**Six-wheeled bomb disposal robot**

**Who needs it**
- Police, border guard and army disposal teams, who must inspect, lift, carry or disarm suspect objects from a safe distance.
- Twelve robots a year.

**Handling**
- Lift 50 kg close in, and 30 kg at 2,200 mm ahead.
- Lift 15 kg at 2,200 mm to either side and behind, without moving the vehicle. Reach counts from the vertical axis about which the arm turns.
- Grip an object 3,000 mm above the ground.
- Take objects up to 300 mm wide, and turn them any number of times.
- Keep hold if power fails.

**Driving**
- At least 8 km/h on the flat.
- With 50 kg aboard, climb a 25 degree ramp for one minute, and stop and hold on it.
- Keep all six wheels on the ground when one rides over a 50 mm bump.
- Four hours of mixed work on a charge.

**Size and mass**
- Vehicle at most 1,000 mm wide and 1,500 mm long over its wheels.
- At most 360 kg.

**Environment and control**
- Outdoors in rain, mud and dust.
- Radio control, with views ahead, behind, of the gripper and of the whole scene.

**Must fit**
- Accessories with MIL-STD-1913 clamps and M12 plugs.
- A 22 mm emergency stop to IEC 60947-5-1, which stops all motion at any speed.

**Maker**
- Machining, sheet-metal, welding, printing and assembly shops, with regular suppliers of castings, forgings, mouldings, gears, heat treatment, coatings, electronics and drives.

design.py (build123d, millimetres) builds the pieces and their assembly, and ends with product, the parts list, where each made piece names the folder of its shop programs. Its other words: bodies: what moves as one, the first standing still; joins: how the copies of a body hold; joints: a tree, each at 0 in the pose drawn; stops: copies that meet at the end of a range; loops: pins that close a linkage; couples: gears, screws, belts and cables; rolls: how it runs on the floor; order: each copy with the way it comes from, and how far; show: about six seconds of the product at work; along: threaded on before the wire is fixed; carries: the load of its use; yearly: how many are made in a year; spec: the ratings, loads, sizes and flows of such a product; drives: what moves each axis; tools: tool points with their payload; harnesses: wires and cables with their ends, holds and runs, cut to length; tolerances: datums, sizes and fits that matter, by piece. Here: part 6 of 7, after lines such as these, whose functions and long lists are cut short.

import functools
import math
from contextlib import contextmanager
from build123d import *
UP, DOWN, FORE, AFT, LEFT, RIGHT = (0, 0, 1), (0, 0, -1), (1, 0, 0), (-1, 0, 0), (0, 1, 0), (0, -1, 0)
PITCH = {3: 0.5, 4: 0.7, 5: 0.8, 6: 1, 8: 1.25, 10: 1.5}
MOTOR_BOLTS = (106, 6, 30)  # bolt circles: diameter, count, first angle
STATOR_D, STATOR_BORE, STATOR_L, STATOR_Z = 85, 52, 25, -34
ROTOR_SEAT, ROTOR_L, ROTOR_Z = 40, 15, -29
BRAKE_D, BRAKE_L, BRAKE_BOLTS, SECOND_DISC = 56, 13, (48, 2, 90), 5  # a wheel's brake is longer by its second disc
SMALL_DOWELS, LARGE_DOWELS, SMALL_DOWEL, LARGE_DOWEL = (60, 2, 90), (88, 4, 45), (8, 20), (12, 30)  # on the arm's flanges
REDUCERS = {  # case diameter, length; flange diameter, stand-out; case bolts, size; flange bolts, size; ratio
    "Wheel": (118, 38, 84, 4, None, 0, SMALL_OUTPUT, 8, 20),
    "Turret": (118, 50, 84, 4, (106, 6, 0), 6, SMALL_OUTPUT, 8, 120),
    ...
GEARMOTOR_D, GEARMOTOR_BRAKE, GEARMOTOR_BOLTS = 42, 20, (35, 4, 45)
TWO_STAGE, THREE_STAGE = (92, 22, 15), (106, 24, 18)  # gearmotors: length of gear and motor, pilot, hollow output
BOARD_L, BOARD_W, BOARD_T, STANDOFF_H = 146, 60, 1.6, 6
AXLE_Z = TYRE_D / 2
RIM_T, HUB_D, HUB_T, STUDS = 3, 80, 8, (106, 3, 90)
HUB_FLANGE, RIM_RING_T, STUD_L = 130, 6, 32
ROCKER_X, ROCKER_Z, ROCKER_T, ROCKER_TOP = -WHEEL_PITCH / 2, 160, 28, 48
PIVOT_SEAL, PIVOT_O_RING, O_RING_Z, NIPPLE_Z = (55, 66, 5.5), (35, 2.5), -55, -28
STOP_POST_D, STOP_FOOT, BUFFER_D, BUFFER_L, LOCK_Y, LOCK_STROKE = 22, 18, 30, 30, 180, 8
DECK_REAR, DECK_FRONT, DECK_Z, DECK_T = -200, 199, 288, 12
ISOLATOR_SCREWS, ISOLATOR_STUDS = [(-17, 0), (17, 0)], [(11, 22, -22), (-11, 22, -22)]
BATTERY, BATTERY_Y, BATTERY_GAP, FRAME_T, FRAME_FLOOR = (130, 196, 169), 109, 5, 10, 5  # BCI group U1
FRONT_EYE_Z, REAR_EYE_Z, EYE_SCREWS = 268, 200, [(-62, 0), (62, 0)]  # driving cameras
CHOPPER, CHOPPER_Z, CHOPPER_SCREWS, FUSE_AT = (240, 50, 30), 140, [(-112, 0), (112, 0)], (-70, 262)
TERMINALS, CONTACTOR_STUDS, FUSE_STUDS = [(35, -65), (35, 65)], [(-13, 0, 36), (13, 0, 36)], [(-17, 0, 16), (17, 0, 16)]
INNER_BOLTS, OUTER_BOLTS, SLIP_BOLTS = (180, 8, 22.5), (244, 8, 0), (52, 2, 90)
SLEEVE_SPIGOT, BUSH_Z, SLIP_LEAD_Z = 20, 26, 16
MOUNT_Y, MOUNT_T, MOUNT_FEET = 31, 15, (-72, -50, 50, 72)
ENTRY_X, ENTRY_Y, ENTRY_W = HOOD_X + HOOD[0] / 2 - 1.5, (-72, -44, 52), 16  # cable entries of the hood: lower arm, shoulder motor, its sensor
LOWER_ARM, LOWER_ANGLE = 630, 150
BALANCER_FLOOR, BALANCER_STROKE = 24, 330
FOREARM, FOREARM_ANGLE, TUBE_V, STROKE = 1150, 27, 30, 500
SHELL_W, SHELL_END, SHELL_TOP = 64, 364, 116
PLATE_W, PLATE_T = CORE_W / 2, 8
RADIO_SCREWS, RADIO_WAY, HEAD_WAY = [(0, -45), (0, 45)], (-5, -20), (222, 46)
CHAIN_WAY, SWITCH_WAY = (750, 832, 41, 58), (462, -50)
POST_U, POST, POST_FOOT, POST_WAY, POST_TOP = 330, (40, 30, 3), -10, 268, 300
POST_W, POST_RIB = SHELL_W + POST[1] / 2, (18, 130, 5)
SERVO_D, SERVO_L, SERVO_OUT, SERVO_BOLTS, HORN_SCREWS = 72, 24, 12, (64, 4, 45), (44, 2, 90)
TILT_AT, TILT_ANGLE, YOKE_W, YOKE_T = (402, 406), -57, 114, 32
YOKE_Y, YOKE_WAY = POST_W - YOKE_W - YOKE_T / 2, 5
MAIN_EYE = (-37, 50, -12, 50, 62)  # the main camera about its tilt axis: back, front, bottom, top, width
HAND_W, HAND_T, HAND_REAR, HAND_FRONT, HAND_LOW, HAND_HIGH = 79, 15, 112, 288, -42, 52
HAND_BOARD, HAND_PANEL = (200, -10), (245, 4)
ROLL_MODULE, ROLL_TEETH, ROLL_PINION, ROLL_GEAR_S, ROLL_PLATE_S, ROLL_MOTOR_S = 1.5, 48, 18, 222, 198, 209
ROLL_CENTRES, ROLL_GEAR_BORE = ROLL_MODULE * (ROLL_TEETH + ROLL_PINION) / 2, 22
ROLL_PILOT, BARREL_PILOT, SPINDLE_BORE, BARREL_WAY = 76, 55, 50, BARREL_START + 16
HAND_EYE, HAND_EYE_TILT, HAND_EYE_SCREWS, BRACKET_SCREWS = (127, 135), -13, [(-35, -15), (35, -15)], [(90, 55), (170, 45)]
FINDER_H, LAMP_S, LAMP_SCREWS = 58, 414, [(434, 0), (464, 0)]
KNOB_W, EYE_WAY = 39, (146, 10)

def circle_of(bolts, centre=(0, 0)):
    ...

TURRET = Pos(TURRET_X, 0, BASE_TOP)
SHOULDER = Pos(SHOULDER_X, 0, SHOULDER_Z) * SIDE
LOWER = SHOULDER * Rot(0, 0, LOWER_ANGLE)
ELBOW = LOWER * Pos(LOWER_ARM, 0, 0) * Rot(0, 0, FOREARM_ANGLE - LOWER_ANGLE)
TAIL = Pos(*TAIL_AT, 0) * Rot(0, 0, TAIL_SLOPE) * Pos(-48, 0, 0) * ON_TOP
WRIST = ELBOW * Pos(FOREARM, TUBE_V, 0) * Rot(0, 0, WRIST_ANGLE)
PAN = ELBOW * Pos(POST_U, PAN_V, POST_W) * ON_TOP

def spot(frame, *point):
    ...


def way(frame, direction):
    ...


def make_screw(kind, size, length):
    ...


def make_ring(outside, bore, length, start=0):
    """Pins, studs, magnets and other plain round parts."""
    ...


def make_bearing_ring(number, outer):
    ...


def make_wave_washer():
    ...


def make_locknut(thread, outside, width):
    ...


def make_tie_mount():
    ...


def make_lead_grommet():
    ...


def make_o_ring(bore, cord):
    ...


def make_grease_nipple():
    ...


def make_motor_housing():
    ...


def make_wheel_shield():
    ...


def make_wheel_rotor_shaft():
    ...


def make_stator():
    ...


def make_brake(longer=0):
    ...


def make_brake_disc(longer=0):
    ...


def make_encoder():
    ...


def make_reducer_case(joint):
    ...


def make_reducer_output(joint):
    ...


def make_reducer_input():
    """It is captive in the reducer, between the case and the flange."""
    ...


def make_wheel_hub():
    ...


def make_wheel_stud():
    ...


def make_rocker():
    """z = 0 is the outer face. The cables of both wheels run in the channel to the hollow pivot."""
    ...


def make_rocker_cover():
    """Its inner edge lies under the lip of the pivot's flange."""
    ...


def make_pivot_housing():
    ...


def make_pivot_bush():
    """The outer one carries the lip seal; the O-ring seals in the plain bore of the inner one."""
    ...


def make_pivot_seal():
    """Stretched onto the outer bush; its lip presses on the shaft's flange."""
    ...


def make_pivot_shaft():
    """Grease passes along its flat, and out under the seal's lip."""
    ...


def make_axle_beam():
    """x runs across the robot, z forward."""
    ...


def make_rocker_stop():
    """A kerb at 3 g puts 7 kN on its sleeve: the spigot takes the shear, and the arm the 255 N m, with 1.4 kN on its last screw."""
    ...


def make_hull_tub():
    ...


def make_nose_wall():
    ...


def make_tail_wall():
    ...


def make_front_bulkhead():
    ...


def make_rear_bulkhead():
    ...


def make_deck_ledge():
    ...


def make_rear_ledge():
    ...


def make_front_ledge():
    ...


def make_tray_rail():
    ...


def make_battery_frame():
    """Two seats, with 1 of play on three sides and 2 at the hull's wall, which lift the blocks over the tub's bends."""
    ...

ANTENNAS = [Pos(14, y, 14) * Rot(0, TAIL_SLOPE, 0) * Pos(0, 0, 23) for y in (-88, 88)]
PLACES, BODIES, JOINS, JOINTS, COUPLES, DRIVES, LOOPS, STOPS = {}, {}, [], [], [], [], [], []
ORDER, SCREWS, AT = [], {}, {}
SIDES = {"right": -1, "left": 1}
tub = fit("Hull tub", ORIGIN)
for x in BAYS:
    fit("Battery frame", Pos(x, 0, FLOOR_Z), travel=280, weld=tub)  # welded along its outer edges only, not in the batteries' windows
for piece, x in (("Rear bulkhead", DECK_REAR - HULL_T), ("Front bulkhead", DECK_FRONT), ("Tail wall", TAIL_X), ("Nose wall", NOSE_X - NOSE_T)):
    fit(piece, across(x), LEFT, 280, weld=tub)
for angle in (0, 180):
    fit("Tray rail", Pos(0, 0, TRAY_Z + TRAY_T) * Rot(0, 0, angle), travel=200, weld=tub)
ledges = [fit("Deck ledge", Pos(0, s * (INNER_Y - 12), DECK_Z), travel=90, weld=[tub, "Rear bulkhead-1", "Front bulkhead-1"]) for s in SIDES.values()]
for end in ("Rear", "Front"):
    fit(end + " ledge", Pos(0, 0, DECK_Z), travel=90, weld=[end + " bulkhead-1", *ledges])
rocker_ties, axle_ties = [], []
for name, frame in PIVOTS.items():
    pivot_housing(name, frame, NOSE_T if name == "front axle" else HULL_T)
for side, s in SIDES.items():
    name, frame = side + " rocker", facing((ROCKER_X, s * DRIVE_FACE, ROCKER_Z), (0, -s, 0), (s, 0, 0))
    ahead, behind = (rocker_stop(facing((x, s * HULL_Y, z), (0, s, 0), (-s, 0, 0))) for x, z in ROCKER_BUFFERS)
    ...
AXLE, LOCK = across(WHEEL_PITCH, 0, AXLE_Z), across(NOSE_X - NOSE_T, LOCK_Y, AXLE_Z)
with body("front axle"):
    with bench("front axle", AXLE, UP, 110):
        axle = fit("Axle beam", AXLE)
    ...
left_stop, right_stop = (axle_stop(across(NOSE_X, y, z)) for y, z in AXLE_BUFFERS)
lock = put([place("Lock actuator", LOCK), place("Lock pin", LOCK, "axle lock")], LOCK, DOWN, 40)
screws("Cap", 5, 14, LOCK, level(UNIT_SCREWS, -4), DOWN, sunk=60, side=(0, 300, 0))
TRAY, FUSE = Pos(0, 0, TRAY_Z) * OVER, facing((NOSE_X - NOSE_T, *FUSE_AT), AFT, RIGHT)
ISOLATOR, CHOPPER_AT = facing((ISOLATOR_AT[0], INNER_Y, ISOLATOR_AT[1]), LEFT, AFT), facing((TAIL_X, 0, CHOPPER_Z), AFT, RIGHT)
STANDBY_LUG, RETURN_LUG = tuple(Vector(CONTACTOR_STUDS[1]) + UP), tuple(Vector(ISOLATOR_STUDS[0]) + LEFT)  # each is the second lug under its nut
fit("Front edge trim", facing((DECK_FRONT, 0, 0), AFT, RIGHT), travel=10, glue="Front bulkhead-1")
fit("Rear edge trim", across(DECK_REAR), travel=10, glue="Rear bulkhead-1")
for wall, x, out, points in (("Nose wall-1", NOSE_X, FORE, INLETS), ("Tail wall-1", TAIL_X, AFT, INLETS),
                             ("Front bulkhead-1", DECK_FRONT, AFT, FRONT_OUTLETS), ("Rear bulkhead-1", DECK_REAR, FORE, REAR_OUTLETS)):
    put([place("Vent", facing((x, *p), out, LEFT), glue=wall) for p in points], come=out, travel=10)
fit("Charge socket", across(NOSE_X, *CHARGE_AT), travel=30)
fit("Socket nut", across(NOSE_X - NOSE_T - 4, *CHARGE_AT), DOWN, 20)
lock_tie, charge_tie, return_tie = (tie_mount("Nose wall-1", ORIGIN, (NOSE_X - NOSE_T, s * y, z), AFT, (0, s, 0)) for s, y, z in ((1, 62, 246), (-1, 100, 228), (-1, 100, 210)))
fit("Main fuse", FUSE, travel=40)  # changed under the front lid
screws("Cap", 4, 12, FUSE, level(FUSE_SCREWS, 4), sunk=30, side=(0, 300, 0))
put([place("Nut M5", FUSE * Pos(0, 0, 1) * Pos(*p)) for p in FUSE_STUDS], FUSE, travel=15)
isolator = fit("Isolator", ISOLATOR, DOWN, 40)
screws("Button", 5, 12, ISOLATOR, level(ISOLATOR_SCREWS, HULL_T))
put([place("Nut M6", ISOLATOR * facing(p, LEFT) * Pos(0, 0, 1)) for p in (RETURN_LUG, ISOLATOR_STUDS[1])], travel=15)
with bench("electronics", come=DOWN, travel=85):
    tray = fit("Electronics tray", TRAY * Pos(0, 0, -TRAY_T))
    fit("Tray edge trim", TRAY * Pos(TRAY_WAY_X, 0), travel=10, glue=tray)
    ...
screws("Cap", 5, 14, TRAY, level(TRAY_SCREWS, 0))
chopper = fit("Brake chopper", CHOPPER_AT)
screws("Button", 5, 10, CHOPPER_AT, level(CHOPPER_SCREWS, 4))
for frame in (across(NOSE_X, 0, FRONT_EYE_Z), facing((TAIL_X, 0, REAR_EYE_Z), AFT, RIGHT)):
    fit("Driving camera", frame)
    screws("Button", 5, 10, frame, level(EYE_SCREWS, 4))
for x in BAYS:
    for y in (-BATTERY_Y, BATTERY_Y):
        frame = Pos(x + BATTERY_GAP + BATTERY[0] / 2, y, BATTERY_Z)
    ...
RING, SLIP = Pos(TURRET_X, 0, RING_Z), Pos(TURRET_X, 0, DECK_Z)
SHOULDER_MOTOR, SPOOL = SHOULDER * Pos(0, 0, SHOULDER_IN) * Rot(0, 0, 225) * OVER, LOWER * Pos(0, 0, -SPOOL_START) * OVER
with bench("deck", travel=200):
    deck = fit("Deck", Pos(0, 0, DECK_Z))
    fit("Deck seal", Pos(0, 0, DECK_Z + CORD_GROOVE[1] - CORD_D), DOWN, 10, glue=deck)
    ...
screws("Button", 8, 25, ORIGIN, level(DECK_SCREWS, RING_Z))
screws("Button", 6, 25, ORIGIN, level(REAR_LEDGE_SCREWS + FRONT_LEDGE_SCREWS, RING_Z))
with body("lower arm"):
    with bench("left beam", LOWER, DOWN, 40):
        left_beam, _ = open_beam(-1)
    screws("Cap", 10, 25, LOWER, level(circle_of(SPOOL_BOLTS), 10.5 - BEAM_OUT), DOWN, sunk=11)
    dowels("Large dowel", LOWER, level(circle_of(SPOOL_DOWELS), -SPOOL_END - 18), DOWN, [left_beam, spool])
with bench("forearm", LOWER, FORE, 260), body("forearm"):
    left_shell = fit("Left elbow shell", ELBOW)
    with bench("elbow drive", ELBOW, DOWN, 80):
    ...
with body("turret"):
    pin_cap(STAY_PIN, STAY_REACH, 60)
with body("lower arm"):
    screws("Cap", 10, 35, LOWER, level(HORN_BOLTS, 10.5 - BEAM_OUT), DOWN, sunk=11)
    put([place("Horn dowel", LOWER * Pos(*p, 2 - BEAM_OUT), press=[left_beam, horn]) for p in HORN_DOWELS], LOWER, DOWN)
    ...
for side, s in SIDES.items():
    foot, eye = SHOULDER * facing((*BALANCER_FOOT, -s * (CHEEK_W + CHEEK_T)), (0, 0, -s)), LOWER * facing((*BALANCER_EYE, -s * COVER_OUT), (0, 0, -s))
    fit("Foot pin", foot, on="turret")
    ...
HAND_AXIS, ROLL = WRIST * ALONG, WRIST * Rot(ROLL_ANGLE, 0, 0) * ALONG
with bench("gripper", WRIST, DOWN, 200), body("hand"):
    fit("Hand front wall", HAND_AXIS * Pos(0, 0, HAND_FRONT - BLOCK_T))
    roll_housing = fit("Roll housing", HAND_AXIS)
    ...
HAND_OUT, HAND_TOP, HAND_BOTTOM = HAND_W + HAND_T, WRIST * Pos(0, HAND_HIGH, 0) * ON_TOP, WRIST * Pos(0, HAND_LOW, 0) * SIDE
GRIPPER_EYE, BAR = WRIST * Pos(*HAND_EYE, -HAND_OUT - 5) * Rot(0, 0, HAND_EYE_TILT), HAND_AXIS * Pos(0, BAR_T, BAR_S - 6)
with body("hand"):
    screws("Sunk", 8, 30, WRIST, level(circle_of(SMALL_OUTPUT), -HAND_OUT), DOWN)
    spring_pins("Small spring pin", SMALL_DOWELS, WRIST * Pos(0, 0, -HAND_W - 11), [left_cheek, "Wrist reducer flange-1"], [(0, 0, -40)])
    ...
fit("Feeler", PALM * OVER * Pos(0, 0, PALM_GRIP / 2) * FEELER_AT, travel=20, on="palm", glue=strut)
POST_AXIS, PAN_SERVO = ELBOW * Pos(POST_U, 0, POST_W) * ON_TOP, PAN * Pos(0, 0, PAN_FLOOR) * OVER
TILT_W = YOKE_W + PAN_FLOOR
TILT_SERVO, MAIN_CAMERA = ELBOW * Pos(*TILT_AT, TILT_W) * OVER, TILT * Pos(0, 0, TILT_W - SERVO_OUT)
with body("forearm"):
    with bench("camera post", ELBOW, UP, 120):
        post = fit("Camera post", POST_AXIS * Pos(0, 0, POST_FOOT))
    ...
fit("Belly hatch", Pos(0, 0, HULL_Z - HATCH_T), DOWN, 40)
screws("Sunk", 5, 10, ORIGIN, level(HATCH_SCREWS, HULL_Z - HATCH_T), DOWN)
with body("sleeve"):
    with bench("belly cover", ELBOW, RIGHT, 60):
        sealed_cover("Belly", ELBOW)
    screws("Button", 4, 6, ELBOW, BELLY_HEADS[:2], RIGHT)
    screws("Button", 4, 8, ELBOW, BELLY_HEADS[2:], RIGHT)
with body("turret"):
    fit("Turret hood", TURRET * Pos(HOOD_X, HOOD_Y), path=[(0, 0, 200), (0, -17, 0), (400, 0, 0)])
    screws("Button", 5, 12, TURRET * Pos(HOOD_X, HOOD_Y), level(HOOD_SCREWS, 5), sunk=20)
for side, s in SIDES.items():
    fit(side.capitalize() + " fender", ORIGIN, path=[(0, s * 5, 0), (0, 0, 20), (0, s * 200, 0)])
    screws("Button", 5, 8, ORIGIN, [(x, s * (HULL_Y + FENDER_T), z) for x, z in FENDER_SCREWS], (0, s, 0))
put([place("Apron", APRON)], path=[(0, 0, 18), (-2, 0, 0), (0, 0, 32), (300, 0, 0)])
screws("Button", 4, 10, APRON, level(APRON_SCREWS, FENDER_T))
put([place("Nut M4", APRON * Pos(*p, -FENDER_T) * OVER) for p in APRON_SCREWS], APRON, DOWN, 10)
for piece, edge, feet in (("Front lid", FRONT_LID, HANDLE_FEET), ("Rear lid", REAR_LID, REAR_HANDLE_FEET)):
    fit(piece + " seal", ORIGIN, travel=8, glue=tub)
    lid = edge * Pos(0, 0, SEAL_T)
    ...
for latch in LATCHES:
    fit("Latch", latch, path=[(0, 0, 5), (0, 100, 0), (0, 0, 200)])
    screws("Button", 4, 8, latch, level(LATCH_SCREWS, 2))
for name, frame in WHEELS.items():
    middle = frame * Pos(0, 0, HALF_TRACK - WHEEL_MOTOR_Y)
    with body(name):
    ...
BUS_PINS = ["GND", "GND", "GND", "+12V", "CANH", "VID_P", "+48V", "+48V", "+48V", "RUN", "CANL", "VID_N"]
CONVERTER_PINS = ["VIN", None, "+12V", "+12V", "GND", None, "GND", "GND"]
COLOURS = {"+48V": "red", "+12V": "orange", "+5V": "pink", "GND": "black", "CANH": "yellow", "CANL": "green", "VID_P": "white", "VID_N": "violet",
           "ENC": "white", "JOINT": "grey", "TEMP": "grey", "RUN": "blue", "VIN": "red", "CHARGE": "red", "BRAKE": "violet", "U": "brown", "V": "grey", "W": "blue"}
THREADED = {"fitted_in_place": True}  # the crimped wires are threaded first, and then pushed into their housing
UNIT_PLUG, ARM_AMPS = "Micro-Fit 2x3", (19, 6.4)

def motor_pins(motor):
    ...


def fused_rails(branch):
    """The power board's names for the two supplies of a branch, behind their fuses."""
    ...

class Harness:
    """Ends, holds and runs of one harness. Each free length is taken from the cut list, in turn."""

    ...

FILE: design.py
# Wheels: two leads side by side through each hollow pivot, and on to the tray
for (side, s), on, rows, mounts, posts in zip(SIDES.items(), (right_board, left_board), (("rear", "middle"), ("middle", "rear")), rocker_ties, (tray_ties[:2], tray_ties[2:4])):
    for channel, row in zip("AB", rows):
        name, ahead = f"{side} {row} wheel", 1 if row == "middle" else -1
        x = ROCKER_X + 4 * ahead
        points = [(x + ahead * 66, s * 251, ROCKER_Z - 14), (x + ahead * 14, s * 250, ROCKER_Z - 6), (x, s * 232, ROCKER_Z), (x, s * 135, ROCKER_Z),
                  (x + 12, s * (78 + 10 * ahead), 156), (-203, s * (56 + 7 * ahead), 152)]
        Harness(name.capitalize(), "@electronics").wheel(name, on, channel, 62, mounts[ahead > 0], points, posts[ahead > 0])

for (side, s), channel, mount, post in zip(SIDES.items(), "AB", axle_ties, tray_ties[:3:-1]):
    points = [(460, s * 60, AXLE_Z), (458, s * 18, AXLE_Z), (436, s * 4, AXLE_Z), (340, s * 4, AXLE_Z), (270, s * 4, 150), (202, s * 4, 128), (140, s * 6 + 22, 144)]
    Harness(side.capitalize() + " front wheel", "@electronics").wheel(side + " front wheel", front_board, channel, None, mount, points, post)

# Hull: bus, turret drive, axle lock, cameras and computer
for k, on in enumerate((right_board, left_board, front_board, deck_board), 1):
    h = Harness(f"Bus {k}", "@electronics")
    ends = h.plug(power_board, k), h.plug(on, 3)
    h.run(*ends, cover="twisted")
    h.bus(*ends, *(ARM_AMPS if on == deck_board else (19, 1)), fused_rails(k))

# The turret's two leads hang through the tray's window, and are plugged from below
h = Harness("Turret drive", "@deck")
plug = h.plug(deck_board, 1, **THREADED)
fork = h.servo("turret pinion", plug, "A", 52)
h.run(h.sensor(turret_sensor, plug, "A", deck, (-6, -14, 276), (-4, -36, DECK_Z - 3), RIGHT), (0, -48, 270), (12, -34, 225), (55, -22, 178), fork)
h.run(fork, (86, -64, 170), (88, -70, 152), (97, -84, 142), plug, cover="twisted")

h = Harness("Turret feed", "@deck")
ends = h.plug(deck_board, 4), h.lead("Turret slip ring-1", SLIP, (0, 0, -62), DOWN)
h.run(ends[0], (26, -80, 136), (50, -68, 130), (68, -68, 150), (66, -68, 174), (20, -54, 186), (-40, -12, 192), ends[1], cover="twisted")
h.bus(*ends, *ARM_AMPS)

h = Harness("Converter", "@electronics")
ends = h.plug(power_board, 8), h.lead("Converter-1", AT["Converter-1"], (-16, -26, 24), RIGHT, row=FORE)
h.run(ends[0], (-10, 70, 33), (30, 52, 48), (90, 34, 42), (135, 54, 30), ends[1], frame=TRAY, cover="twisted")
h.wire(*ends, CONVERTER_PINS, (1, 5), 20, 2.6)
h.wire(*ends, CONVERTER_PINS, (3, 4, 7, 8), 18, 4.8)

h = Harness("Brake chopper", chopper)
ends = h.plug(right_board, 7, **THREADED), h.lead(chopper, CHOPPER_AT, (0, 0, 0), DOWN, row=LEFT)
h.run(ends[0], (-162, -72, 136), (-203, -38, 134), (-290, -2, 138), (-430, 0, CHOPPER_Z), ends[1], cover="twisted")
h.wire(*ends, ["+48V", "GND"], (1, 2), 14, 17)


def charge_pins(h, side):
    return h.lead("Charge socket-1", AT["Charge socket-1"], (0, side * 5, -24), DOWN, "solder", FORE, pitch=3)


h = Harness("Charge lead", "@electronics")
ends = h.plug(power_board, 11), charge_pins(h, 1)
h.run(ends[0], (-6, 64, 128), (40, 50, 112), (140, 16, 128), (202, -2, 146), (280, -4, 214), (340, -8, 238), (378, -54, 236), h.tie(charge_tie), (372, -150, 240),
      (362, -178, 272), ends[1], cover="twisted")
h.wire(*ends, ["CHARGE", "CHARGE"], (1, 2), 20, 4)

h = Harness("Axle lock", "@electronics")
ends = h.plug(deck_board, 2), h.lead(lock[0], LOCK, (0, 24, -25), LEFT)
h.run(ends[0], (82, -80, 128), (150, -28, 136), (202, 4, 146), (270, 6, 212), (336, 7, 258), (378, 26, 254), h.tie(lock_tie), (388, 166, 240), ends[1])
h.cable(*ends, "4x0.25 cable", motor_pins("B"), (8, 9, 4, 2), 0.3)

for name, on, unit, points in (("Front camera", front_board, "Driving camera-1", [(120, 50, 134), (160, 20, 134), (202, 7, 138), (280, 6, 186), (350, 4, 250), (400, 0, FRONT_EYE_Z)]),
                               ("Rear camera", left_board, "Driving camera-2", [(-46, 72, 124), (-120, 44, 120), (-203, 14, 146), (-300, 0, 190), (-430, 0, REAR_EYE_Z)])):
    h = Harness(name, unit)
    ends = h.plug(on, 6), h.lead(unit, AT[unit], (0, 0, 0), DOWN)
    h.run(ends[0], *points, ends[1])
    h.unit_cable(*ends, 6, 0.7)

h = Harness("Computer", "@electronics")
ends = h.plug(right_board, 6), h.lead("Computer-1", AT["Computer-1"], (14, 26, 20), LEFT)
h.run(*ends)
h.unit_cable(*ends, 6, 0.5)

# Batteries, fuse, contactor and stop button
HEAVY, PACK_AMPS, PLUS, MINUS = "AWG6 silicone ", 65, 0, 1


def terminal(h, battery, post, out):
    name = f"Battery-{battery}"
    return h.lead(name, AT[name], (*TERMINALS[post], BATTERY[2] + 3), out, "ring M6", UP)


def stud(h, name, point, out):
    return h.lead(name, AT[name], point, out, "ring M5", UP)


def isolator_stud(h, point, out=DOWN):
    return h.lead(isolator, ISOLATOR, point, out, "ring M6", LEFT)


def board_stud(h, socket, out):
    return h.plug(power_board, socket, by="ring M5", out=out)


h = Harness("Battery minus", "Battery-4")
ends = board_stud(h, 7, AFT), isolator_stud(h, ISOLATOR_STUDS[1])
h.run(ends[0], (0, -14, 118), (-70, 0, 110), (-160, 20, 116), (-210, 40, 138), (-236, 90, 210), (-244, 130, 266), ends[1])
h.single("GND", *ends, HEAVY + "black", PACK_AMPS)

h = Harness("Isolator link", "Battery-4")
ends = terminal(h, 2, MINUS, (0.6, -0.8, 0)), isolator_stud(h, ISOLATOR_STUDS[0])
h.run(ends[0], (-312, 138, 282), (-278, 128, 276), ends[1])
h.single("PACK_0V", *ends, HEAVY + "black", PACK_AMPS)

h = Harness("Charge return", "Battery-4")
ends = isolator_stud(h, RETURN_LUG, FORE), charge_pins(h, -1)
h.run(ends[0], (-298, 176, 262), (-280, 130, 220), (-203, 80, 186), *map(h.tie, return_ties), (176, 70, 178), (202, 4, 184), (280, -4, 206), (345, -22, 210), (386, -60, 210),
      h.tie(return_tie), (378, -160, 226), (368, -182, 258), ends[1])
h.single("PACK_0V", *ends, "AWG16 PTFE black", 8)

for name, net, start, end in (("Rear link", "PACK_12V", (1, MINUS, LEFT), (2, PLUS, RIGHT)), ("Front link", "PACK_36V", (4, PLUS, RIGHT), (3, MINUS, LEFT))):
    h = Harness(name, "Battery-4")
    ends = terminal(h, *start), terminal(h, *end)
    h.run(*ends)
    h.single(net, *ends, HEAVY + "red", PACK_AMPS)

h = Harness("Long link", "Battery-4")
ends = terminal(h, 1, PLUS, FORE), terminal(h, 4, MINUS, (-0.6, -0.8, 0))
h.run(ends[0], (-280, -150, 268), (-230, -70, 220), (-190, 0, 186), *(h.tie(mount, 9) for mount in link_ties), (168, 50, 178), (202, 8, 204),
      (258, 6, 235), (276, 8, 284), (280, 70, 296), ends[1])
h.single("PACK_24V", *ends, HEAVY + "red", PACK_AMPS)

h = Harness("Battery plus", "Battery-4")
ends = terminal(h, 3, PLUS, FORE), stud(h, "Main fuse-1", FUSE_STUDS[1], (0.8, -0.6, 0))
h.run(ends[0], (358, -172, 264), (370, -156, 232), (382, -126, 232), ends[1])
h.single("PACK_48V", *ends, HEAVY + "red", PACK_AMPS)

h = Harness("Supply", "Battery-4")
ends = stud(h, "Main fuse-1", FUSE_STUDS[0], AFT), stud(h, "Contactor-1", CONTACTOR_STUDS[1], LEFT)
h.run(ends[0], (366, -16, 260), (332, -5, 250), (280, -5, 186), (206, -2, 138), (178, 20, 122), ends[1])
h.single("BATTERY", *ends, HEAVY + "red", PACK_AMPS)

h = Harness("Switched supply", "@electronics")
ends = board_stud(h, 6, FORE), stud(h, "Contactor-1", CONTACTOR_STUDS[0], LEFT)
h.run(ends[0], (90, 0, 27), (132, -18, 38), ends[1], frame=TRAY)
h.single("+48V", *ends, HEAVY + "red", PACK_AMPS)

h = Harness("Standby supply", "Battery-4")
ends = board_stud(h, 5, FORE), stud(h, "Contactor-1", STANDBY_LUG, (-0.6, -0.8, 0))
h.run(ends[0], (76, -32, 31), (96, -84, 44), (126, -108, 44), ends[1], frame=TRAY)
h.single("BATTERY", *ends, HEAVY + "red", 8)

h = Harness("Contactor coil", "@electronics")
ends = h.plug(power_board, 10, out=LEFT), h.lead("Contactor-1", AT["Contactor-1"], (-24, 0, 22), AFT)
h.run(ends[0], (-28, -72, 25), (20, -78, 37), (90, -72, 28), ends[1], frame=TRAY, cover="twisted")
h.wire(*ends, ["RUN", "GND"], (1, 2), 22, 0.3)

h = Harness("Stop button", "Battery clamp-2")
ends = h.plug(power_board, 9, out=RIGHT), h.lead("Stop button-1", AT["Stop button-1"], (0, -11, -32), RIGHT, "spade 2.8", FORE, pitch=8)
h.run(ends[0], (-34, -66, 129), (60, -44, 110), (150, -22, 130), (204, -6, 154), (236, -4, 200), (262, -2, 252), (262, 12, 300), (240, 90, 305), ends[1], cover="twisted")
h.wires += [[net, f"{ends[0]}.{k}", f"{ends[1]}.{k}", "AWG22 PTFE orange", 0.6] for k, net in enumerate(("STOP", "RUN"), 1)]

# Turret and lower arm
h = Harness("Slip ring", "Turret slip rotor-1")
ends = h.plug(shoulder_board, 3, **THREADED), h.lead("Turret slip rotor-1", RING, (-10, 0, SLIP_LEAD_Z), AFT)
h.holds["sealant"] = {"by": "glue", "on": base, "at": spot(TURRET, -90, -3.5, -6), "along": way(TURRET, (0.93, 0, -0.37))}  # keeps it off the slewing ring
h.run(ends[0], (-120, -8, 42), "sealant", (-70, -2, -12), (-42, 0, -31), ends[1], frame=TURRET, cover="twisted")
h.bus(*ends, *ARM_AMPS)


def entry(k):
    """The way out through a cable entry of the turret's hood."""
    return [spot(TURRET, ENTRY_X + x, ENTRY_Y[k], ENTRY_W / 2) for x in (-8, 8)]


h = Harness("Shoulder drive", "@deck")
plug = h.plug(shoulder_board, 2, **THREADED)
fork = h.fork(TURRET, (-128, 11, 50), UP)
h.run(h.servo("shoulder", plug, "B", 58), spot(SHOULDER_MOTOR, 76, 0, -58), (-46, -92, 32), (-52, -58, 14), *entry(1)[::-1], (-116, -20, 18), fork, frame=TURRET, cover="sleeve")
pair = h.sensor(shoulder_sensor, plug, "B", "Shoulder mount-1", (-50, 62, 72), (-54, MOUNT_Y + MOUNT_T + 3, 38), DOWN, TURRET)
h.run(pair, (-56, 54, 18), *entry(2)[::-1], (-116, 32, 18), fork, frame=TURRET)
h.run(fork, plug)

h = Harness("Lower arm", "@right beam")
ends = h.plug(shoulder_board, 4, **THREADED), h.plug(elbow_board, 3, after=elbow_board)
h.run(ends[0], spot(TURRET, -122, -58, 30), *entry(0), spot(TURRET, -56, -96, 8), h.tie(base_tie), spot(TURRET, 14, -122, 30), spot(SHOULDER, 0, -24, 122), spot(LOWER, 0, 0, 136), (22, 0, 149),
      (80, -6, 149), h.tie(beam_ties[0]), h.tie(beam_ties[1]), (578, -22, 149), (614, -8, 149), (LOWER_ARM, 0, 132), (LOWER_ARM, 0, 58), spot(ELBOW, 22, -6, 34), h.tie(shell_tie),
      spot(ELBOW, 140, -8, 46), ends[1], frame=LOWER, cover="twisted")
h.bus(*ends, 17, 6.2)

# Elbow housing
h = Harness("Elbow drive", "@telescope")
plug = h.plug(elbow_board, 1, **THREADED)
fork = h.servo("elbow", plug, "A", 52)
h.run(h.sensor(elbow_sensor, plug, "A", right_shell, (-12, 28, 45), (-32, 30, SHELL_W - 11), AFT, ELBOW), (-40, 32, 36), (-10, 32, 14), (16, 34, 6), fork, frame=ELBOW)
h.run(fork, (58, 42, 0), (76, 12, 18), (94, 6, 38), plug, frame=ELBOW)

h = Harness("Telescope drive", "@telescope")
ends = h.plug(elbow_board, 2), h.lead(telescope_motor[0], AT[telescope_motor[0]], (0, 0, -TWO_STAGE[0] - GEARMOTOR_BRAKE), DOWN)
h.run(ends[0], (116, 8, 34), (88, 20, 8), ends[1], frame=ELBOW)
h.gearmotor(*ends, "B")
h.wire(*ends, motor_pins("B"), (6, 7), 26, 0.1)

h = Harness("Radio", "@right shell")
ends = h.plug(elbow_board, 5, after=elbow_board, **THREADED), h.lead("Radio-1", ELBOW * TAIL, (*RADIO_WAY, 0), DOWN)
h.run(ends[0], (192, -2, 38), (140, -10, 22), (90, 30, 20), (20, 58, 20), ends[1], frame=ELBOW)
h.unit_cable(*ends, 5, 1.3, more=(4, 8))

h = Harness("Camera post", "@camera post")

ends = h.plug(elbow_board, 6, after=elbow_board), h.lead(pan_servo[1], PAN_SERVO, (0, 0, SERVO_OUT), UP, UNIT_PLUG, FORE, after=pan_servo[1], **THREADED)
h.run(ends[0], (222, 10, 43), (234, 30, 40), (229, 80, 44), (HEAD_WAY[0], SHELL_TOP - 8, HEAD_WAY[1]), (HEAD_WAY[0], SHELL_TOP + 8, HEAD_WAY[1]), (262, 146, 62), h.tie(post_tie),
      (288, 235, POST_W), (300, POST_WAY - 2, POST_W), (316, POST_WAY + 1, POST_W), ends[1], frame=ELBOW)
h.unit_cable(*ends, 6, 3.3)

h = Harness("Camera head", "@tilt housing")
ends = h.lead(pan_servo[0], PAN, (0, -SERVO_D / 2, 16), RIGHT), h.lead(tilt_servo[0], ELBOW * Pos(*TILT_AT, TILT_W + 12) * Rot(0, 0, 205), (SERVO_D / 2, 0, 0), FORE, UNIT_PLUG, UP)
h.run(ends[0], (YOKE_WAY, YOKE_Y, 38), (YOKE_WAY, YOKE_Y, 62), ends[1], frame=PAN)
h.unit(*ends, 6, 2)

h = Harness("Main camera", "Camera hood-1")
ends = h.lead(tilt_servo[1], MAIN_CAMERA, (0, -26, 2.8), RIGHT, row=FORE), h.lead("Main camera-1", MAIN_CAMERA, (0, MAIN_EYE[2], -16), RIGHT, row=FORE)
h.run(ends[0], (0, -35, -6), ends[1], frame=MAIN_CAMERA)
h.unit(*ends, 6, 0.8)

# Telescope: along the fixed tube, and in a rolling loop beside it to the sleeve
h = Harness("Telescope", "@telescope")
ends = h.plug(elbow_board, 4, **THREADED), h.plug(wrist_board, 3, **THREADED)
fixed, moving = h.tie(tube_tie, 10), h.tie(core_tie)
h.run(ends[0], (182, 8, 40), (202, 12, 29), (212, 46, 28), (238, 56, 26), (275, 57, 27), (300, 60, 30), (650, 60, 30), (1012, 59, 29), (1032, 54, 39),
      (1016, 53, 51), fixed, frame=ELBOW, cover="twisted")
h.run(fixed, (850, 53, 50), (735, 53, 50), (703, 22, 50), moving, frame=ELBOW, cover="sleeve")
h.run(moving, (764, -14, 50), (766, -36, 50), (735, -48, 50), (696, -40, 42), ends[1], frame=ELBOW, cover="twisted")
h.bus(*ends, 10, 1.7)

h = Harness("Limit switch", "@right shell")
ends = h.plug(wrist_board, 2, **THREADED), h.lead("Limit switch-1", SWITCH, (13, 0, 8), FORE)
u, w = SWITCH_WAY
h.run(ends[0], (660, -28, 36), (625, -26, 26), h.tie(belly_ties[0]), (490, -25, w), (u, -14, w), (u, 88, w), (444, 114, -26), ends[1], frame=ELBOW)
h.cable(*ends, "3x0.14 cable", motor_pins("B"), (5, 2, 4), 0.02)

h = Harness("Sleeve sockets", "@right shell")
ends = h.plug(wrist_board, 5, **THREADED), h.lead("Socket panel-1", AT["Socket panel-1"], (0, 4, 0), DOWN, row=FORE)
h.run(ends[0], (730, -28, 36), (660, -25, 52), h.tie(belly_ties[1]), (500, -25, 54), (480, -24, 64), (480, -10, 67.5), (480, 16, 67.5), ends[1], frame=ELBOW, cover="twisted")
h.unit(*ends, 5, 0.5)

# Wrist and gripper
h = Harness("Wrist", "@right cheek")
plug, ends = h.plug(wrist_board, 1, **THREADED), (h.plug(wrist_board, 4, **THREADED), h.plug(hand_board, 3, **THREADED))
belly, nose = h.fork(ELBOW, (775, -34, 36), FORE), h.fork(ELBOW, (1066, -1, 46), FORE)
h.run(plug, (655, -46, 30), (730, -52, 28), belly, frame=ELBOW)
h.run(ends[0], (732, -38, 30), belly, frame=ELBOW)
h.run(belly, (806, -20, 49), (845, -9, 54), (1050, -8, 53), nose, frame=ELBOW, cover="braid")
fork = h.servo("wrist", plug, "A", 50)
pair = h.sensor(wrist_sensor, plug, "A", right_plate, (1124, 0, 55), (1144, -6, PLATE_W - 3), FORE, ELBOW, after="@wrist cover")
h.run(pair, (1158, -6, 56), (1146, -8, 49), (1120, 8, 49), fork, frame=ELBOW)
h.run(fork, (1088, 14, 42), nose, frame=ELBOW)
h.run(nose, h.tie(bulkhead_tie), (1102, 66, 54), (1136, 64, 54), (1149, 42, 55), (FOREARM, TUBE_V, 72), spot(WRIST, 14, 0, 85), spot(WRIST, 38, 1, 85), spot(WRIST, 88, 34, 85),
      spot(WRIST, 116, 37, 85), h.tie(cheek_tie), spot(WRIST, 152, 41, 74), spot(WRIST, 186, 46, 68), ends[1], frame=ELBOW, cover="twisted")
h.bus(*ends, 4, 1.1)

h = Harness("Jaw roll", "@right cheek")
ends = h.plug(hand_board, 1, **THREADED), h.lead(roll_motor[0], WRIST, (138, GEARMOTOR_D / 2, -ROLL_CENTRES), LEFT, "Micro-Fit 2x4", FORE, **THREADED)
h.run(ends[0], (240, 45, 40), (200, 40, -14), (150, 42, -42), ends[1], frame=WRIST)
h.gearmotor(*ends, "A")
h.wire(*ends, motor_pins("A"), (6, 7), 26, 0.1)

# The roll slip ring's ways from 1 to 12, for both of its sides: socket and pin of the hand's board, unit on the palm, gauge, amps
ROLL_WAYS = [(socket, pin, unit, gauge, amps) for socket, pins, unit, gauge, amps in (
    (2, (8, 9, 10), "motor", 22, 2.5), (2, (1, 2, 3), "motor", 26, 0.05), (2, (5,), "finder", 26, 0.2), (4, (1, 5, 11), "finder", 26, 0.2), (2, (6, 7), "lamp", 26, 0.15)) for pin in pins]

h, palm = Harness("Roll slip ring", "@right cheek"), Harness("Palm", "@roll drive")
plugs, ring = {socket: h.plug(hand_board, socket) for socket in (2, 4)}, h.lead("Roll slip ring-1", WRIST, (ROLL_PLATE_S - 34, 0, 0), AFT)
fork = h.fork(WRIST, (154, 34, 34), (0.7, 0.3, 0.65))
h.run(ring, (140, 12, 10), fork, (208, 44, 42), plugs[2], frame=WRIST)
h.run(fork, plugs[4])
rotor = palm.lead("Roll slip rotor-1", ROLL, (0, 0, ROLL_PLATE_S + 22), UP, "solder", FORE, pitch=0.8, after="Roll slip rotor-1")
units = {"motor": palm.lead(jaw_motor[0], AT[jaw_motor[0]], (0, -2, -THREE_STAGE[0]), DOWN),
         "finder": palm.lead("Rangefinder-1", AT["Rangefinder-1"], (398, 0, 30), AFT, "M8 4", **THREADED),
         "lamp": palm.lead(lamp, AT[lamp], (LAMP_S, 0, 4), AFT, "ferrule", LEFT, pitch=3)}
inside, outside = palm.fork(ROLL, (0, 0, 254), UP), palm.fork(ROLL, (0, 49, 338), UP)
palm.run(rotor, inside, units["motor"])
palm.run(inside, (0, 4, 268), (0, 16, 274), (0, 23, 284), (0, 23, 314), (0, 30, BARREL_WAY), (0, 40, BARREL_WAY), outside, frame=ROLL, cover="twisted")
palm.run(outside, units["finder"], cover="sleeve")
palm.run(outside, (0, 57, 366), (0, 76, 386), (0, 82, 398), units["lamp"], frame=ROLL, cover="sleeve")
for number, (socket, pin, unit, gauge, amps) in enumerate(ROLL_WAYS, 1):
    net, core = (motor_pins("B") if socket == 2 else BUS_PINS)[pin - 1], sum(other[2] == unit for other in ROLL_WAYS[:number])
    kind = f"AWG{gauge} PTFE {COLOURS.get(net) or COLOURS[net[:-2]]}"
    h.wires.append([net, f"{plugs[socket]}.{pin}", f"{ring}.{number}", kind, amps])
    palm.wires.append([net, f"{rotor}.{number}", f"{units[unit]}.{core}", kind, amps])

h = Harness("Hand sockets", "@right cheek")
ends = h.plug(hand_board, 5), h.lead("Socket panel-2", WRIST, (HAND_PANEL[0], HAND_PANEL[1] + 5, HAND_OUT), DOWN, row=FORE)
h.run(ends[0], (164, 44, 74), (232, 40, 76), (244, 22, 76.5), ends[1], frame=WRIST)
h.unit(*ends, 5, 0.5)

h = Harness("Gripper camera", "@hand top")
ends = h.plug(hand_board, 6, **THREADED), h.lead("Gripper camera-1", GRIPPER_EYE, (-66, 8, -28), AFT)
s, w = EYE_WAY[0], -EYE_WAY[1]
h.run(ends[0], (s - 10, 44, 50), (s - 4, 36, 8), (s, HAND_HIGH - 3, w), (s, HAND_HIGH + 10, w), (166, 96, -45), (170, 140, -88), (160, 162, -120), h.tie(camera_tie),
      (58, 184, -127), (42, 172, -127), ends[1], frame=WRIST)
h.unit_cable(*ends, 6, 0.4)


# ---------------------------------------------------------------- materials and bought parts

PLATE, SHEET, HIGH_STRENGTH = "aluminium 6061-T6", "aluminium 5052-H32", "aluminium 7075-T6"
STAINLESS, TURNING_STAINLESS, ALLOY_STEEL, BRONZE, ACETAL = "stainless steel 304", "stainless steel 303", "alloy steel 42CrMo4", "phosphor bronze", "acetal (POM)"
POWDER, ANODISED, BLACKENED = "#1b1c1f paint", "#1a1a1c anodised", "blackened steel"
MADE = [
    (SHEET, POWDER, "Hull tub, Battery frame, Rear bulkhead, Front bulkhead, Tail wall, Nose wall, Front lid, Rear lid, Left fender, Right fender, Apron, "
                    "Rocker cover, Axle cover, Belly cover, Wrist cover, Belly hatch, Elbow cover, Board bracket"),
    (PLATE, POWDER, "Deck ledge, Rear ledge, Front ledge, Tray rail, Axle beam, Axle flange, Camera post, Post flange, Post rib"),
    (PLATE, ANODISED, "Motor housing, End shield, Wheel shield, Motor cap, Rocker, Pivot housing, Rocker stop, Turret base, Cheek foot, Left beam, Right beam, Outer beam cover, "
                      "Inner beam cover, Tie bar, Left elbow shell, Right elbow shell, Fixed tube, Sleeve core, Sleeve collar, Left sleeve plate, Right sleeve plate, "
                      "Accessory rail, Post clamp, Pan box, Pan lid, Tilt housing, Tilt cover, Left hand cheek, Right hand cheek, Hand front wall, Hand rear wall, "
                      "Hand top cover, Hand bottom cover, Jaw barrel, Palm block, Nose block, Camera bracket, Bar post, Tool strut, Channel cover"),
    (HIGH_STRENGTH, ANODISED, "Shoulder mount, Turret cheek, Balancer stay, Elbow horn, Jaw"),
    (PLATE, "aluminium", "Electronics tray, Turret sleeve, Tube plug, Motor bell, Push tube, Long cable tube, Short cable tube, Sleeve bulkhead, Roll housing, Roll motor plate, "
                         "Pinion support, Lug tube, Hub cap, Elbow cap, Tie plate"),
    (SHEET, "polished aluminium", "Rim half"),
    (STAINLESS, "stainless steel", "Nose guard, Tail guard, Wiper plate, Palm plate, Battery clamp, Liner shim, Slide shim, Side shim, Rim ring, Accessory bar, Line eye"),
    ("stainless steel 420", "stainless steel", "Inner link, Outer link"),  # from plate that is sold quenched and tempered
    (ALLOY_STEEL, "nickel", "Pivot shaft, Stop post, Roll spindle"),
    ("stainless spring steel 301", "stainless steel", "Feeler"),
    (TURNING_STAINLESS, "stainless steel", "Wheel hub, Rotor shaft, Wheel rotor shaft, Shoulder pin, Elbow stub, Wrist stub, Foot pin, Eye pin, Stay pin, Middle pin, "
     "Pin cap, Link post, Palm pin, Jaw pin, Pinion washer"),
    (ALLOY_STEEL, BLACKENED, "Pinion shaft, Turret pinion, Shoulder spool, Roll gear, Roll pinion, Lock sector"),
    ("case-hardening steel 16MnCr5", BLACKENED, "Finger gear, Jaw rack"),
    ("mild steel S235", POWDER, "Deck, Lid handle"),
    (BRONZE, "bronze", "Pivot bush, Screw bush, Palm bush"),
    (ACETAL, "black plastic", "Slide pad, Side pad, Collar liner, Rest pad"),
    ("ASA", "black plastic", "Turret hood, Gear guard, Elbow dome"),
    ("ASA", "#c8cacc plastic", "Camera hood, Camera bezel"),
    ("rubber EPDM", "black rubber", "Jaw pad, Battery pad"),
    ("rubber NBR", "black rubber", "Wiper, Root seal"),
    ("FR4", "green plastic", "Drive board, Wheel board, Power board"),
]
PIECES = {name: {"folder": name.lower().replace(" ", "_"), "material": material, "finish": finish} for material, finish, names in MADE for name in names.split(", ")}


def thread(d, pitch, start, end, male=False):
    return {"male": male, "d": d, "pitch": pitch, "from": list(start), "to": list(end)}


def taps(points, size, z0, z1, male=False):
    return [thread(size, PITCH[size], (x, y, z0), (x, y, z1), male) for x, y in points]


def buy(unit, finish, material, *parts):
    """A bought unit and its parts: (piece, grams) or (piece, grams, threads)."""
    for piece, grams, *threads in parts:
        PIECES[piece] = {"bought": unit, "finish": finish, "material": material, "grams": grams} | ({"threads": threads[0]} if threads else {})


for piece, (kind, size, length) in SCREWS.items():
    PIECES[piece] = {"bought": f"{dict(Cap='ISO4762', Button='ISO7380', Sunk='ISO10642')[kind]} M{size}x{length}",
                     "finish": "zinc steel" if kind == "Cap" and size >= 8 else "stainless steel"}
for number in (6900, 6901, 6805, 6005):
    PIECES |= {f"Bearing {number} {ring}": {"bought": f"BEARING {number}"} for ring in ("outer", "inner")}
for piece, name in {"Nut M5": "ISO4032 M5", "Nut M6": "ISO4032 M6", "Nut M10": "ISO4032 M10", "Nut M16": "ISO4032 M16", "Washer M16": "ISO7089 M16", "Pivot O-ring": "ORING 35x2.5",
                    "Small dowel": "ISO2338 8x20", "Ring dowel": "ISO2338 10x20", "Large dowel": "ISO2338 12x30",
                    "Nut M4": "ISO4032 M4", "Horn dowel": "ISO2338 12x45", "Dowel": "ISO2338 5x28", "E-clip": "DIN6799 6"}.items():
    PIECES[piece] = {"bought": name}
for kind, unit, grams in (("Wheel", "planetary reducer 20:1, 120 N m, sealed flange output on two tapered roller bearings", (1350, 1050)),
                          ("Turret", "strain wave reducer size 25, 120:1, with crossed roller bearing and slip clutch", (1700, 1300)),
                          ("Wrist", "strain wave reducer size 32 with planetary input stage, 480:1, crossed roller bearing and slip clutch", (1700, 1400)),
                          ("Elbow", "cycloidal reducer with planetary input stage, 1500:1, 1700 N m, with main bearings and slip clutch", (6000, 3500)),
                          ("Shoulder", "cycloidal reducer with planetary input stage, 1800:1, 2300 N m, with main bearings and slip clutch", (9000, 5200))):
    _, length, _, out, bolts, size, flange_bolts, flange_size, _ = REDUCERS[kind]
    case_taps = taps(circle_of(MOTOR_BOLTS), 6, 0, 14) + (taps(circle_of(bolts), size, length, length - 18) if kind not in ("Wheel", "Elbow") else [])
    buy(unit, POWDER, "steel", (f"{kind} reducer", grams[0], case_taps), (f"{kind} reducer input", 45),
        (f"{kind} reducer flange", grams[1], taps(circle_of(flange_bolts), flange_size, length + out, length + out - 20)))
buy("frameless brushless motor 85x13, 48 V 410 W, 7 A rms, 1.39 N m rated, 4.5 N m peak, 2900 rpm, with 10k thermistor", "copper", "steel", ("Stator", 490), ("Rotor ring", 90))
buy("spring-applied brake 48 V 7 W, 2 N m", "steel", "steel", ("Brake", 170), ("Brake disc", 25))
buy("spring-applied twin-disc brake 48 V 9 W, 4 N m", "steel", "steel", ("Wheel brake", 235), ("Wheel brake disc", 45))
buy("magnetic motor encoder 5 V, single turn, PWM 8 kHz", "black plastic", "aluminium", ("Encoder", 20))
buy("NdFeB encoder magnet 6x3, magnetised diametrically", "nickel", "steel", ("Encoder magnet", 0.6))
buy("NdFeB disc magnet 6x3, magnetised axially", "nickel", "steel", ("Limit magnet", 0.6))
buy("sealed absolute magnetic read head 5 V, PWM", "black plastic", "aluminium", ("Joint sensor", 4))
for piece, sizes, grams in (("Code ring", "70x60x4", 25), ("Shoulder code ring", "120x110x4", 45), ("Elbow code ring", "38x28.5x4", 12)):
    buy(f"absolute magnetic code ring {sizes}", BLACKENED, "stainless steel", (piece, grams))
buy("wave washer for a 22 mm bearing, 30 N", "steel", "spring steel", ("Wave washer", 0.3))
PIECES["Wave washer"]["flexible"] = True
for kind, gearing, grams in (("Telescope", "20:1, 2.4 N m, 3.6 N m peak, spring-applied brake 48 V 5 W 0.25 N m", 710), ("Jaw", "150:1, 15 N m, 22.5 N m peak", 690),
                             ("Roll", "150:1, 15 N m, 22.5 N m peak, spring-applied brake 48 V 5 W 0.25 N m", 810)):
    buy(f"brushless geared servo motor 42 mm, 48 V 70 W, 4800 rpm, {gearing}, with hollow output", "black paint", "steel",
        (f"{kind} gearmotor", grams, taps(circle_of(GEARMOTOR_BOLTS), 4, 0, -10)), (f"{kind} gearmotor output", 30))
buy("sealed ball bearing 6811-2RS, 55x72x9", "steel", "steel", ("Bearing 6811 outer", 52), ("Bearing 6811 inner", 31))
buy("angular contact ball bearing 7000, 10x26x8", "steel", "steel", ("Screw bearing outer", 12), ("Screw bearing inner", 7))
buy("lead screw Tr14x3 with bronze nut, ends machined", "steel", "steel", ("Lead screw", 880, [thread(10, 0.75, (0, 0, 0), (0, 0, -11), True)]),
    ("Lead nut", 135, [thread(20, 1.5, (0, 0, 0), (0, 0, 14), True)]))
buy("lead screw Tr16x2 of quenched and tempered 42CrMo4, with bronze flange nut, ends machined", "steel", "steel", ("Jaw screw", 125), ("Jaw nut", 70))
for piece in ("Lead nut", "Jaw nut"):
    PIECES[piece] |= {"finish": "bronze", "material": "bronze"}
PIECES["Push tube"]["threads"] = [thread(20, 1.5, (0, 0, 0), (0, 0, 18))]
buy("sealed four-point slewing bearing, outer teeth module 2.5 z112", BLACKENED, "steel",
    ("Slewing inner ring", 4400, taps(circle_of(INNER_BOLTS), 8, 0, 18)), ("Slewing outer ring", 6300))
for piece, name, grams, d, pitch, width in (("Pivot locknut", "KM7", 70, 35, 1.5, 8), ("Roll locknut", "KM4", 20, 20, 1, 6), ("Screw locknut", "KM0", 5, 10, 0.75, 4)):
    buy(f"DIN 981 locknut {name}", "steel", "steel", (piece, grams, [thread(d, pitch, (0, 0, 0), (0, 0, width))]))
buy(f"press-in wheel stud M10x{STUD_L} with knurled neck", "zinc steel", "steel", ("Wheel stud", 26, taps([(0, 0)], 10, HUB_T, STUD_L, True)))
for piece, (d, length), grams in (("Large spring pin", LARGE_DOWEL, 16), ("Small spring pin", SMALL_DOWEL, 4.5)):
    buy(f"ISO 8752 slotted spring pin {d}x{length}, heavy duty, zinc flake coated", "zinc steel", "spring steel", (piece, grams))
buy("DIN 6885 AB parallel key 8x7x25", "steel", "steel", ("Pinion key", 10))
buy("DIN 6885 A parallel key 6x6x20", "steel", "steel", ("Roll key", 5))
buy(f"gas balancer cylinder, bore 50, stroke {BALANCER_STROKE}, 1200 N", "aluminium", "aluminium", ("Balancer barrel", 2300), ("Balancer rod", 780))
PIECES["Balancer rod"] |= {"finish": "chrome", "material": "steel"}
buy("knobbly tyre 370x160-8 with run-flat foam core", "black rubber", "rubber", ("Tyre", 6500))
buy("sealed AGM battery 12 V 36 Ah, group U1", "dark grey plastic", "ABS", ("Battery", 11300, taps(TERMINALS, 6, BATTERY[2] + 3, BATTERY[2] + 12, True)))
buy("sealed, ignition-protected battery isolator switch 48 V 100 A with key", "black plastic", "PA6",
    ("Isolator", 110, taps(ISOLATOR_SCREWS, 5, 0, -8) + [thread(6, 1, (x, y, z), (x, y + 9, z), True) for x, y, z in ISOLATOR_STUDS]))
buy("self-adhesive EPDM foam gasket 6x4.5, 430x216", "black rubber", "foam", ("Front lid seal", 5))
buy("self-adhesive EPDM foam gasket 6x4.5, 430x250", "black rubber", "foam", ("Rear lid seal", 5))
buy("grommet edging strip, 0.34 m", "black rubber", "rubber", ("Front edge trim", 8))
buy("grommet edging strip, 0.77 m", "black rubber", "rubber", ("Rear edge trim", 17))
buy("grommet edging strip, 0.15 m", "black rubber", "rubber", ("Tray edge trim", 3))
buy("closed-cell EPDM foam cord 3x3, 1.6 m, joined to a ring", "black rubber", "foam", ("Deck seal", 5))
buy("louvred vent 46x16 with water-repellent mesh, 5 cm2 free", "black plastic", "PA6", ("Vent", 3))
buy("NBR axial lip seal 55x66x5.5", "black rubber", "rubber", ("Pivot seal", 8))
buy("DIN 71412 B grease nipple M6, 45 degrees", "zinc steel", "steel", ("Grease nipple", 7, taps([(0, 0)], 6, 0, -5.5, True)))
buy("sealed brake chopper with its resistor, on at 59 V, 1 kW for 30 s, 200 W without end", ANODISED, "aluminium", ("Brake chopper", 750))
buy("hermetically sealed DC contactor 48 V 100 A, coil 12 V", "black plastic", "PA6", ("Contactor", 190, taps([(-13, 0), (13, 0)], 5, 36, 45, True)))
buy("bolt-down fuse 58 V 80 A in its holder", "black plastic", "PA6", ("Main fuse", 45, taps([(-17, 0), (17, 0)], 5, 16, 25, True)))
buy("vehicle computer module 12 V 6 W with CAN and inclinometer", "aluminium", "aluminium", ("Computer", 150))
buy("potted DC converter 48 V to 12 V, 15 A", "aluminium", "aluminium", ("Converter", 260))
buy("sealed charging socket 60 V 16 A with cap, M22x1", "black plastic", "PA6", ("Charge socket", 25, [thread(22, 1, (0, 0, 0), (0, 0, -24), True)]))
buy("locking pin actuator 48 V 10 W, stroke 8, with keyed, hardened, sprung pin and position switch", "black paint", "aluminium", ("Lock actuator", 380), ("Lock pin", 115))
PIECES["Lock pin"] |= {"finish": "steel", "material": "steel"}
buy("capsule slip ring, 12 x 10 A", "black plastic", "aluminium", ("Turret slip ring", 150), ("Turret slip rotor", 80))
buy("capsule slip ring, 12 x 3 A", "black plastic", "PC", ("Roll slip ring", 18), ("Roll slip rotor", 10))
buy("pan-tilt bus servo 12 V 15 W, 4 N m, with built-in slip ring", "black paint", "aluminium",
    ("Head servo", 260, taps(circle_of(SERVO_BOLTS), 3, 0, -8)), ("Head servo output", 90, taps(circle_of(HORN_SCREWS), 4, SERVO_OUT, SERVO_OUT - 10)))
buy("sealed driving camera with white and infrared lamps, 12 V 8 W", POWDER, "aluminium", ("Driving camera", 380))
buy("sealed zoom camera with lamps, 12 V 9 W", POWDER, "aluminium", ("Main camera", 560))
buy("sealed gripper camera 12 V 4 W", POWDER, "aluminium", ("Gripper camera", 520, taps(HAND_EYE_SCREWS, 6, 0, -10)))
buy("LED lamp 48 V 6 W", POWDER, "aluminium", ("Gripper lamp", 160))
buy("laser rangefinder 12 V 2 W", POWDER, "aluminium", ("Rangefinder", 210, taps(LAMP_SCREWS, 4, FINDER_H, FINDER_H - 8)))
buy("radio modem for control and two video channels, 12 V 15 W", POWDER, "aluminium",
    ("Radio", 700, [thread(8, 1, spot(a, 0, 0, 0), spot(a, 0, 0, -10)) for a in ANTENNAS]))
# The antennas screw straight into the radio's coaxial sockets
buy("rod antenna with threaded coaxial base", "black plastic", "brass", ("Antenna", 25, [thread(8, 1, (0, 0, 0), (0, 0, -8), True)]))
buy("panel with four M12 accessory sockets", "black plastic", "PA6", ("Socket panel", 60))
buy("latching emergency stop button 22 mm, 1 sealed NC contact", "#c0281e plastic", "PA6", ("Stop button", 45, [thread(22, 1, (0, 0, 0), (0, 0, -38), True)]))
for piece, name in (("Stop button nut", "ring nut M22x1"), ("Socket nut", "panel nut M22x1")):
    buy(name, "black plastic", "PA6", (piece, 2, [thread(22, 1, (0, 0, 0), (0, 0, 4))]))
buy("emergency stop legend plate 60 mm", "#e8c020 plastic", "PVC", ("Stop legend", 3))
buy("over-centre toggle latch, spring clip with adjustable hook", "stainless steel", "stainless steel", ("Latch", 140))

buy("polyurethane rubber sleeve 30x21.4x30, 90 Shore A", "black rubber", "rubber", ("Bump stop", 13))
buy("tapered cable boot for a 14 mm hole, 4 to 5 mm", "black rubber", "rubber", ("Cable boot", 2))
buy("cable seal for a 7 mm hole, 2.5 to 3 mm", "black rubber", "rubber", ("Cable seal", 0.3))
buy("hexagon spacer M3x6, male-female", "brass", "brass", ("Standoff", 1, taps([(0, 0)], 3, 0, -4, True) + taps([(0, 0)], 3, STANDOFF_H, 0.8)))
buy("bonded cable tie mount 12x12", "black plastic", "PA6", ("Tie mount", 0.3))
buy("cable grommet 12x7", "black rubber", "rubber", ("Grommet", 0.6))
buy("sleeve grommet 10x8.6", "black rubber", "rubber", ("Lead grommet", 0.3))
buy("split cable grommet 16x16 with membrane, for 2 to 8 mm", "black rubber", "rubber", ("Cable entry", 2))
buy("rubber coupling bush 22x14x10, 50 Shore A", "black rubber", "rubber", ("Drive bush", 3))
buy("EPDM edge seal 2x3, 0.48 m", "black rubber", "rubber", ("Belly seal", 3))
buy("EPDM edge seal 2x3, 0.4 m", "black rubber", "rubber", ("Wrist seal", 3))
buy("pressure vent plug M10", "brass", "brass", ("Breather", 25, [thread(10, 1.5, (0, 0, 0), (0, 0, -7), True)]))
buy("star knob 50 with M6 stud, for accessories", "black plastic", "PA6", ("Star knob", 35, taps([(0, 0)], 6, 0, -11, True)))
buy("Hall limit switch 12 V, 5 mT", "aluminium", "aluminium", ("Limit switch", 25))

if __name__ == "__main__":
    assembly = Compound(children=[
        *[at * make_hull_tub() for at in PLACES["Hull tub"]],  # Hull tub
        *[at * make_battery_frame() for at in PLACES["Battery frame"]],  # Battery frame
        *[at * make_rear_bulkhead() for at in PLACES["Rear bulkhead"]],  # Rear bulkhead
        *[at * make_front_bulkhead() for at in PLACES["Front bulkhead"]],  # Front bulkhead
        *[at * make_tail_wall() for at in PLACES["Tail wall"]],  # Tail wall
        *[at * make_nose_wall() for at in PLACES["Nose wall"]],  # Nose wall
        *[at * make_tray_rail() for at in PLACES["Tray rail"]],  # Tray rail
        *[at * make_deck_ledge() for at in PLACES["Deck ledge"]],  # Deck ledge
        *[at * make_rear_ledge() for at in PLACES["Rear ledge"]],  # Rear ledge
        *[at * make_front_ledge() for at in PLACES["Front ledge"]],  # Front ledge
        *[at * make_pivot_housing() for at in PLACES["Pivot housing"]],  # Pivot housing
        *[at * make_pivot_bush() for at in PLACES["Pivot bush"]],  # Pivot bush
        *[at * make_pivot_seal() for at in PLACES["Pivot seal"]],  # Pivot seal
        *[at * make_screw("Cap", 8, 16) for at in PLACES["Cap screw M8x16"]],  # Cap screw M8x16
        *[at * make_grease_nipple() for at in PLACES["Grease nipple"]],  # Grease nipple
        *[at * make_screw("Cap", 8, 20) for at in PLACES["Cap screw M8x20"]],  # Cap screw M8x20
        *[at * make_rocker_stop() for at in PLACES["Rocker stop"]],  # Rocker stop
        *[at * make_screw("Sunk", 8, 20) for at in PLACES["Sunk screw M8x20"]],  # Sunk screw M8x20
        *[at * make_ring(BUFFER_D, STOP_POST_D - 0.6, BUFFER_L) for at in PLACES["Bump stop"]],  # Bump stop
        *[at * make_rocker() for at in PLACES["Rocker"]],  # Rocker
        *[at * make_reducer_case("Wheel") for at in PLACES["Wheel reducer"]],  # Wheel reducer
        *[at * make_reducer_output("Wheel") for at in PLACES["Wheel reducer flange"]],  # Wheel reducer flange
        *[at * make_reducer_input() for at in PLACES["Wheel reducer input"]],  # Wheel reducer input
        *[at * make_motor_housing() for at in PLACES["Motor housing"]],  # Motor housing
        *[at * make_stator() for at in PLACES["Stator"]],  # Stator
        *[at * make_wheel_rotor_shaft() for at in PLACES["Wheel rotor shaft"]],  # Wheel rotor shaft
        *[at * make_ring(STATOR_BORE - 1, ROTOR_SEAT, ROTOR_L) for at in PLACES["Rotor ring"]],  # Rotor ring
        *[at * make_bearing_ring(6900, True) for at in PLACES["Bearing 6900 outer"]],  # Bearing 6900 outer
        *[at * make_bearing_ring(6900, False) for at in PLACES["Bearing 6900 inner"]],  # Bearing 6900 inner
        *[at * make_wave_washer() for at in PLACES["Wave washer"]],  # Wave washer
        *[at * make_wheel_shield() for at in PLACES["Wheel shield"]],  # Wheel shield
        *[at * make_lead_grommet() for at in PLACES["Lead grommet"]],  # Lead grommet
        *[at * make_brake(SECOND_DISC) for at in PLACES["Wheel brake"]],  # Wheel brake
        *[at * make_brake_disc(SECOND_DISC) for at in PLACES["Wheel brake disc"]],  # Wheel brake disc
        *[at * make_ring(6, 0, 3) for at in PLACES["Encoder magnet"]],  # Encoder magnet
        *[at * make_encoder() for at in PLACES["Encoder"]],  # Encoder
        *[at * make_screw("Cap", 3, 25) for at in PLACES["Cap screw M3x25"]],  # Cap screw M3x25
        *[at * make_screw("Cap", 6, 55) for at in PLACES["Cap screw M6x55"]],  # Cap screw M6x55
        *[at * make_wheel_hub() for at in PLACES["Wheel hub"]],  # Wheel hub
        *[at * make_wheel_stud() for at in PLACES["Wheel stud"]],  # Wheel stud
        *[at * make_screw("Cap", 6, 16) for at in PLACES["Cap screw M6x16"]],  # Cap screw M6x16
        *[at * make_tie_mount() for at in PLACES["Tie mount"]],  # Tie mount
        *[at * make_rocker_cover() for at in PLACES["Rocker cover"]],  # Rocker cover
        *[at * make_screw("Button", 4, 10) for at in PLACES["Button screw M4x10"]],  # Button screw M4x10
        *[at * make_pivot_shaft() for at in PLACES["Pivot shaft"]],  # Pivot shaft
        *[at * make_o_ring(*PIVOT_O_RING) for at in PLACES["Pivot O-ring"]],  # Pivot O-ring
        *[at * make_screw("Cap", 8, 30) for at in PLACES["Cap screw M8x30"]],  # Cap screw M8x30
        *[at * make_locknut(35, 52, 8) for at in PLACES["Pivot locknut"]],  # Pivot locknut
        *[at * make_axle_beam() for at in PLACES["Axle beam"]],  # Axle beam
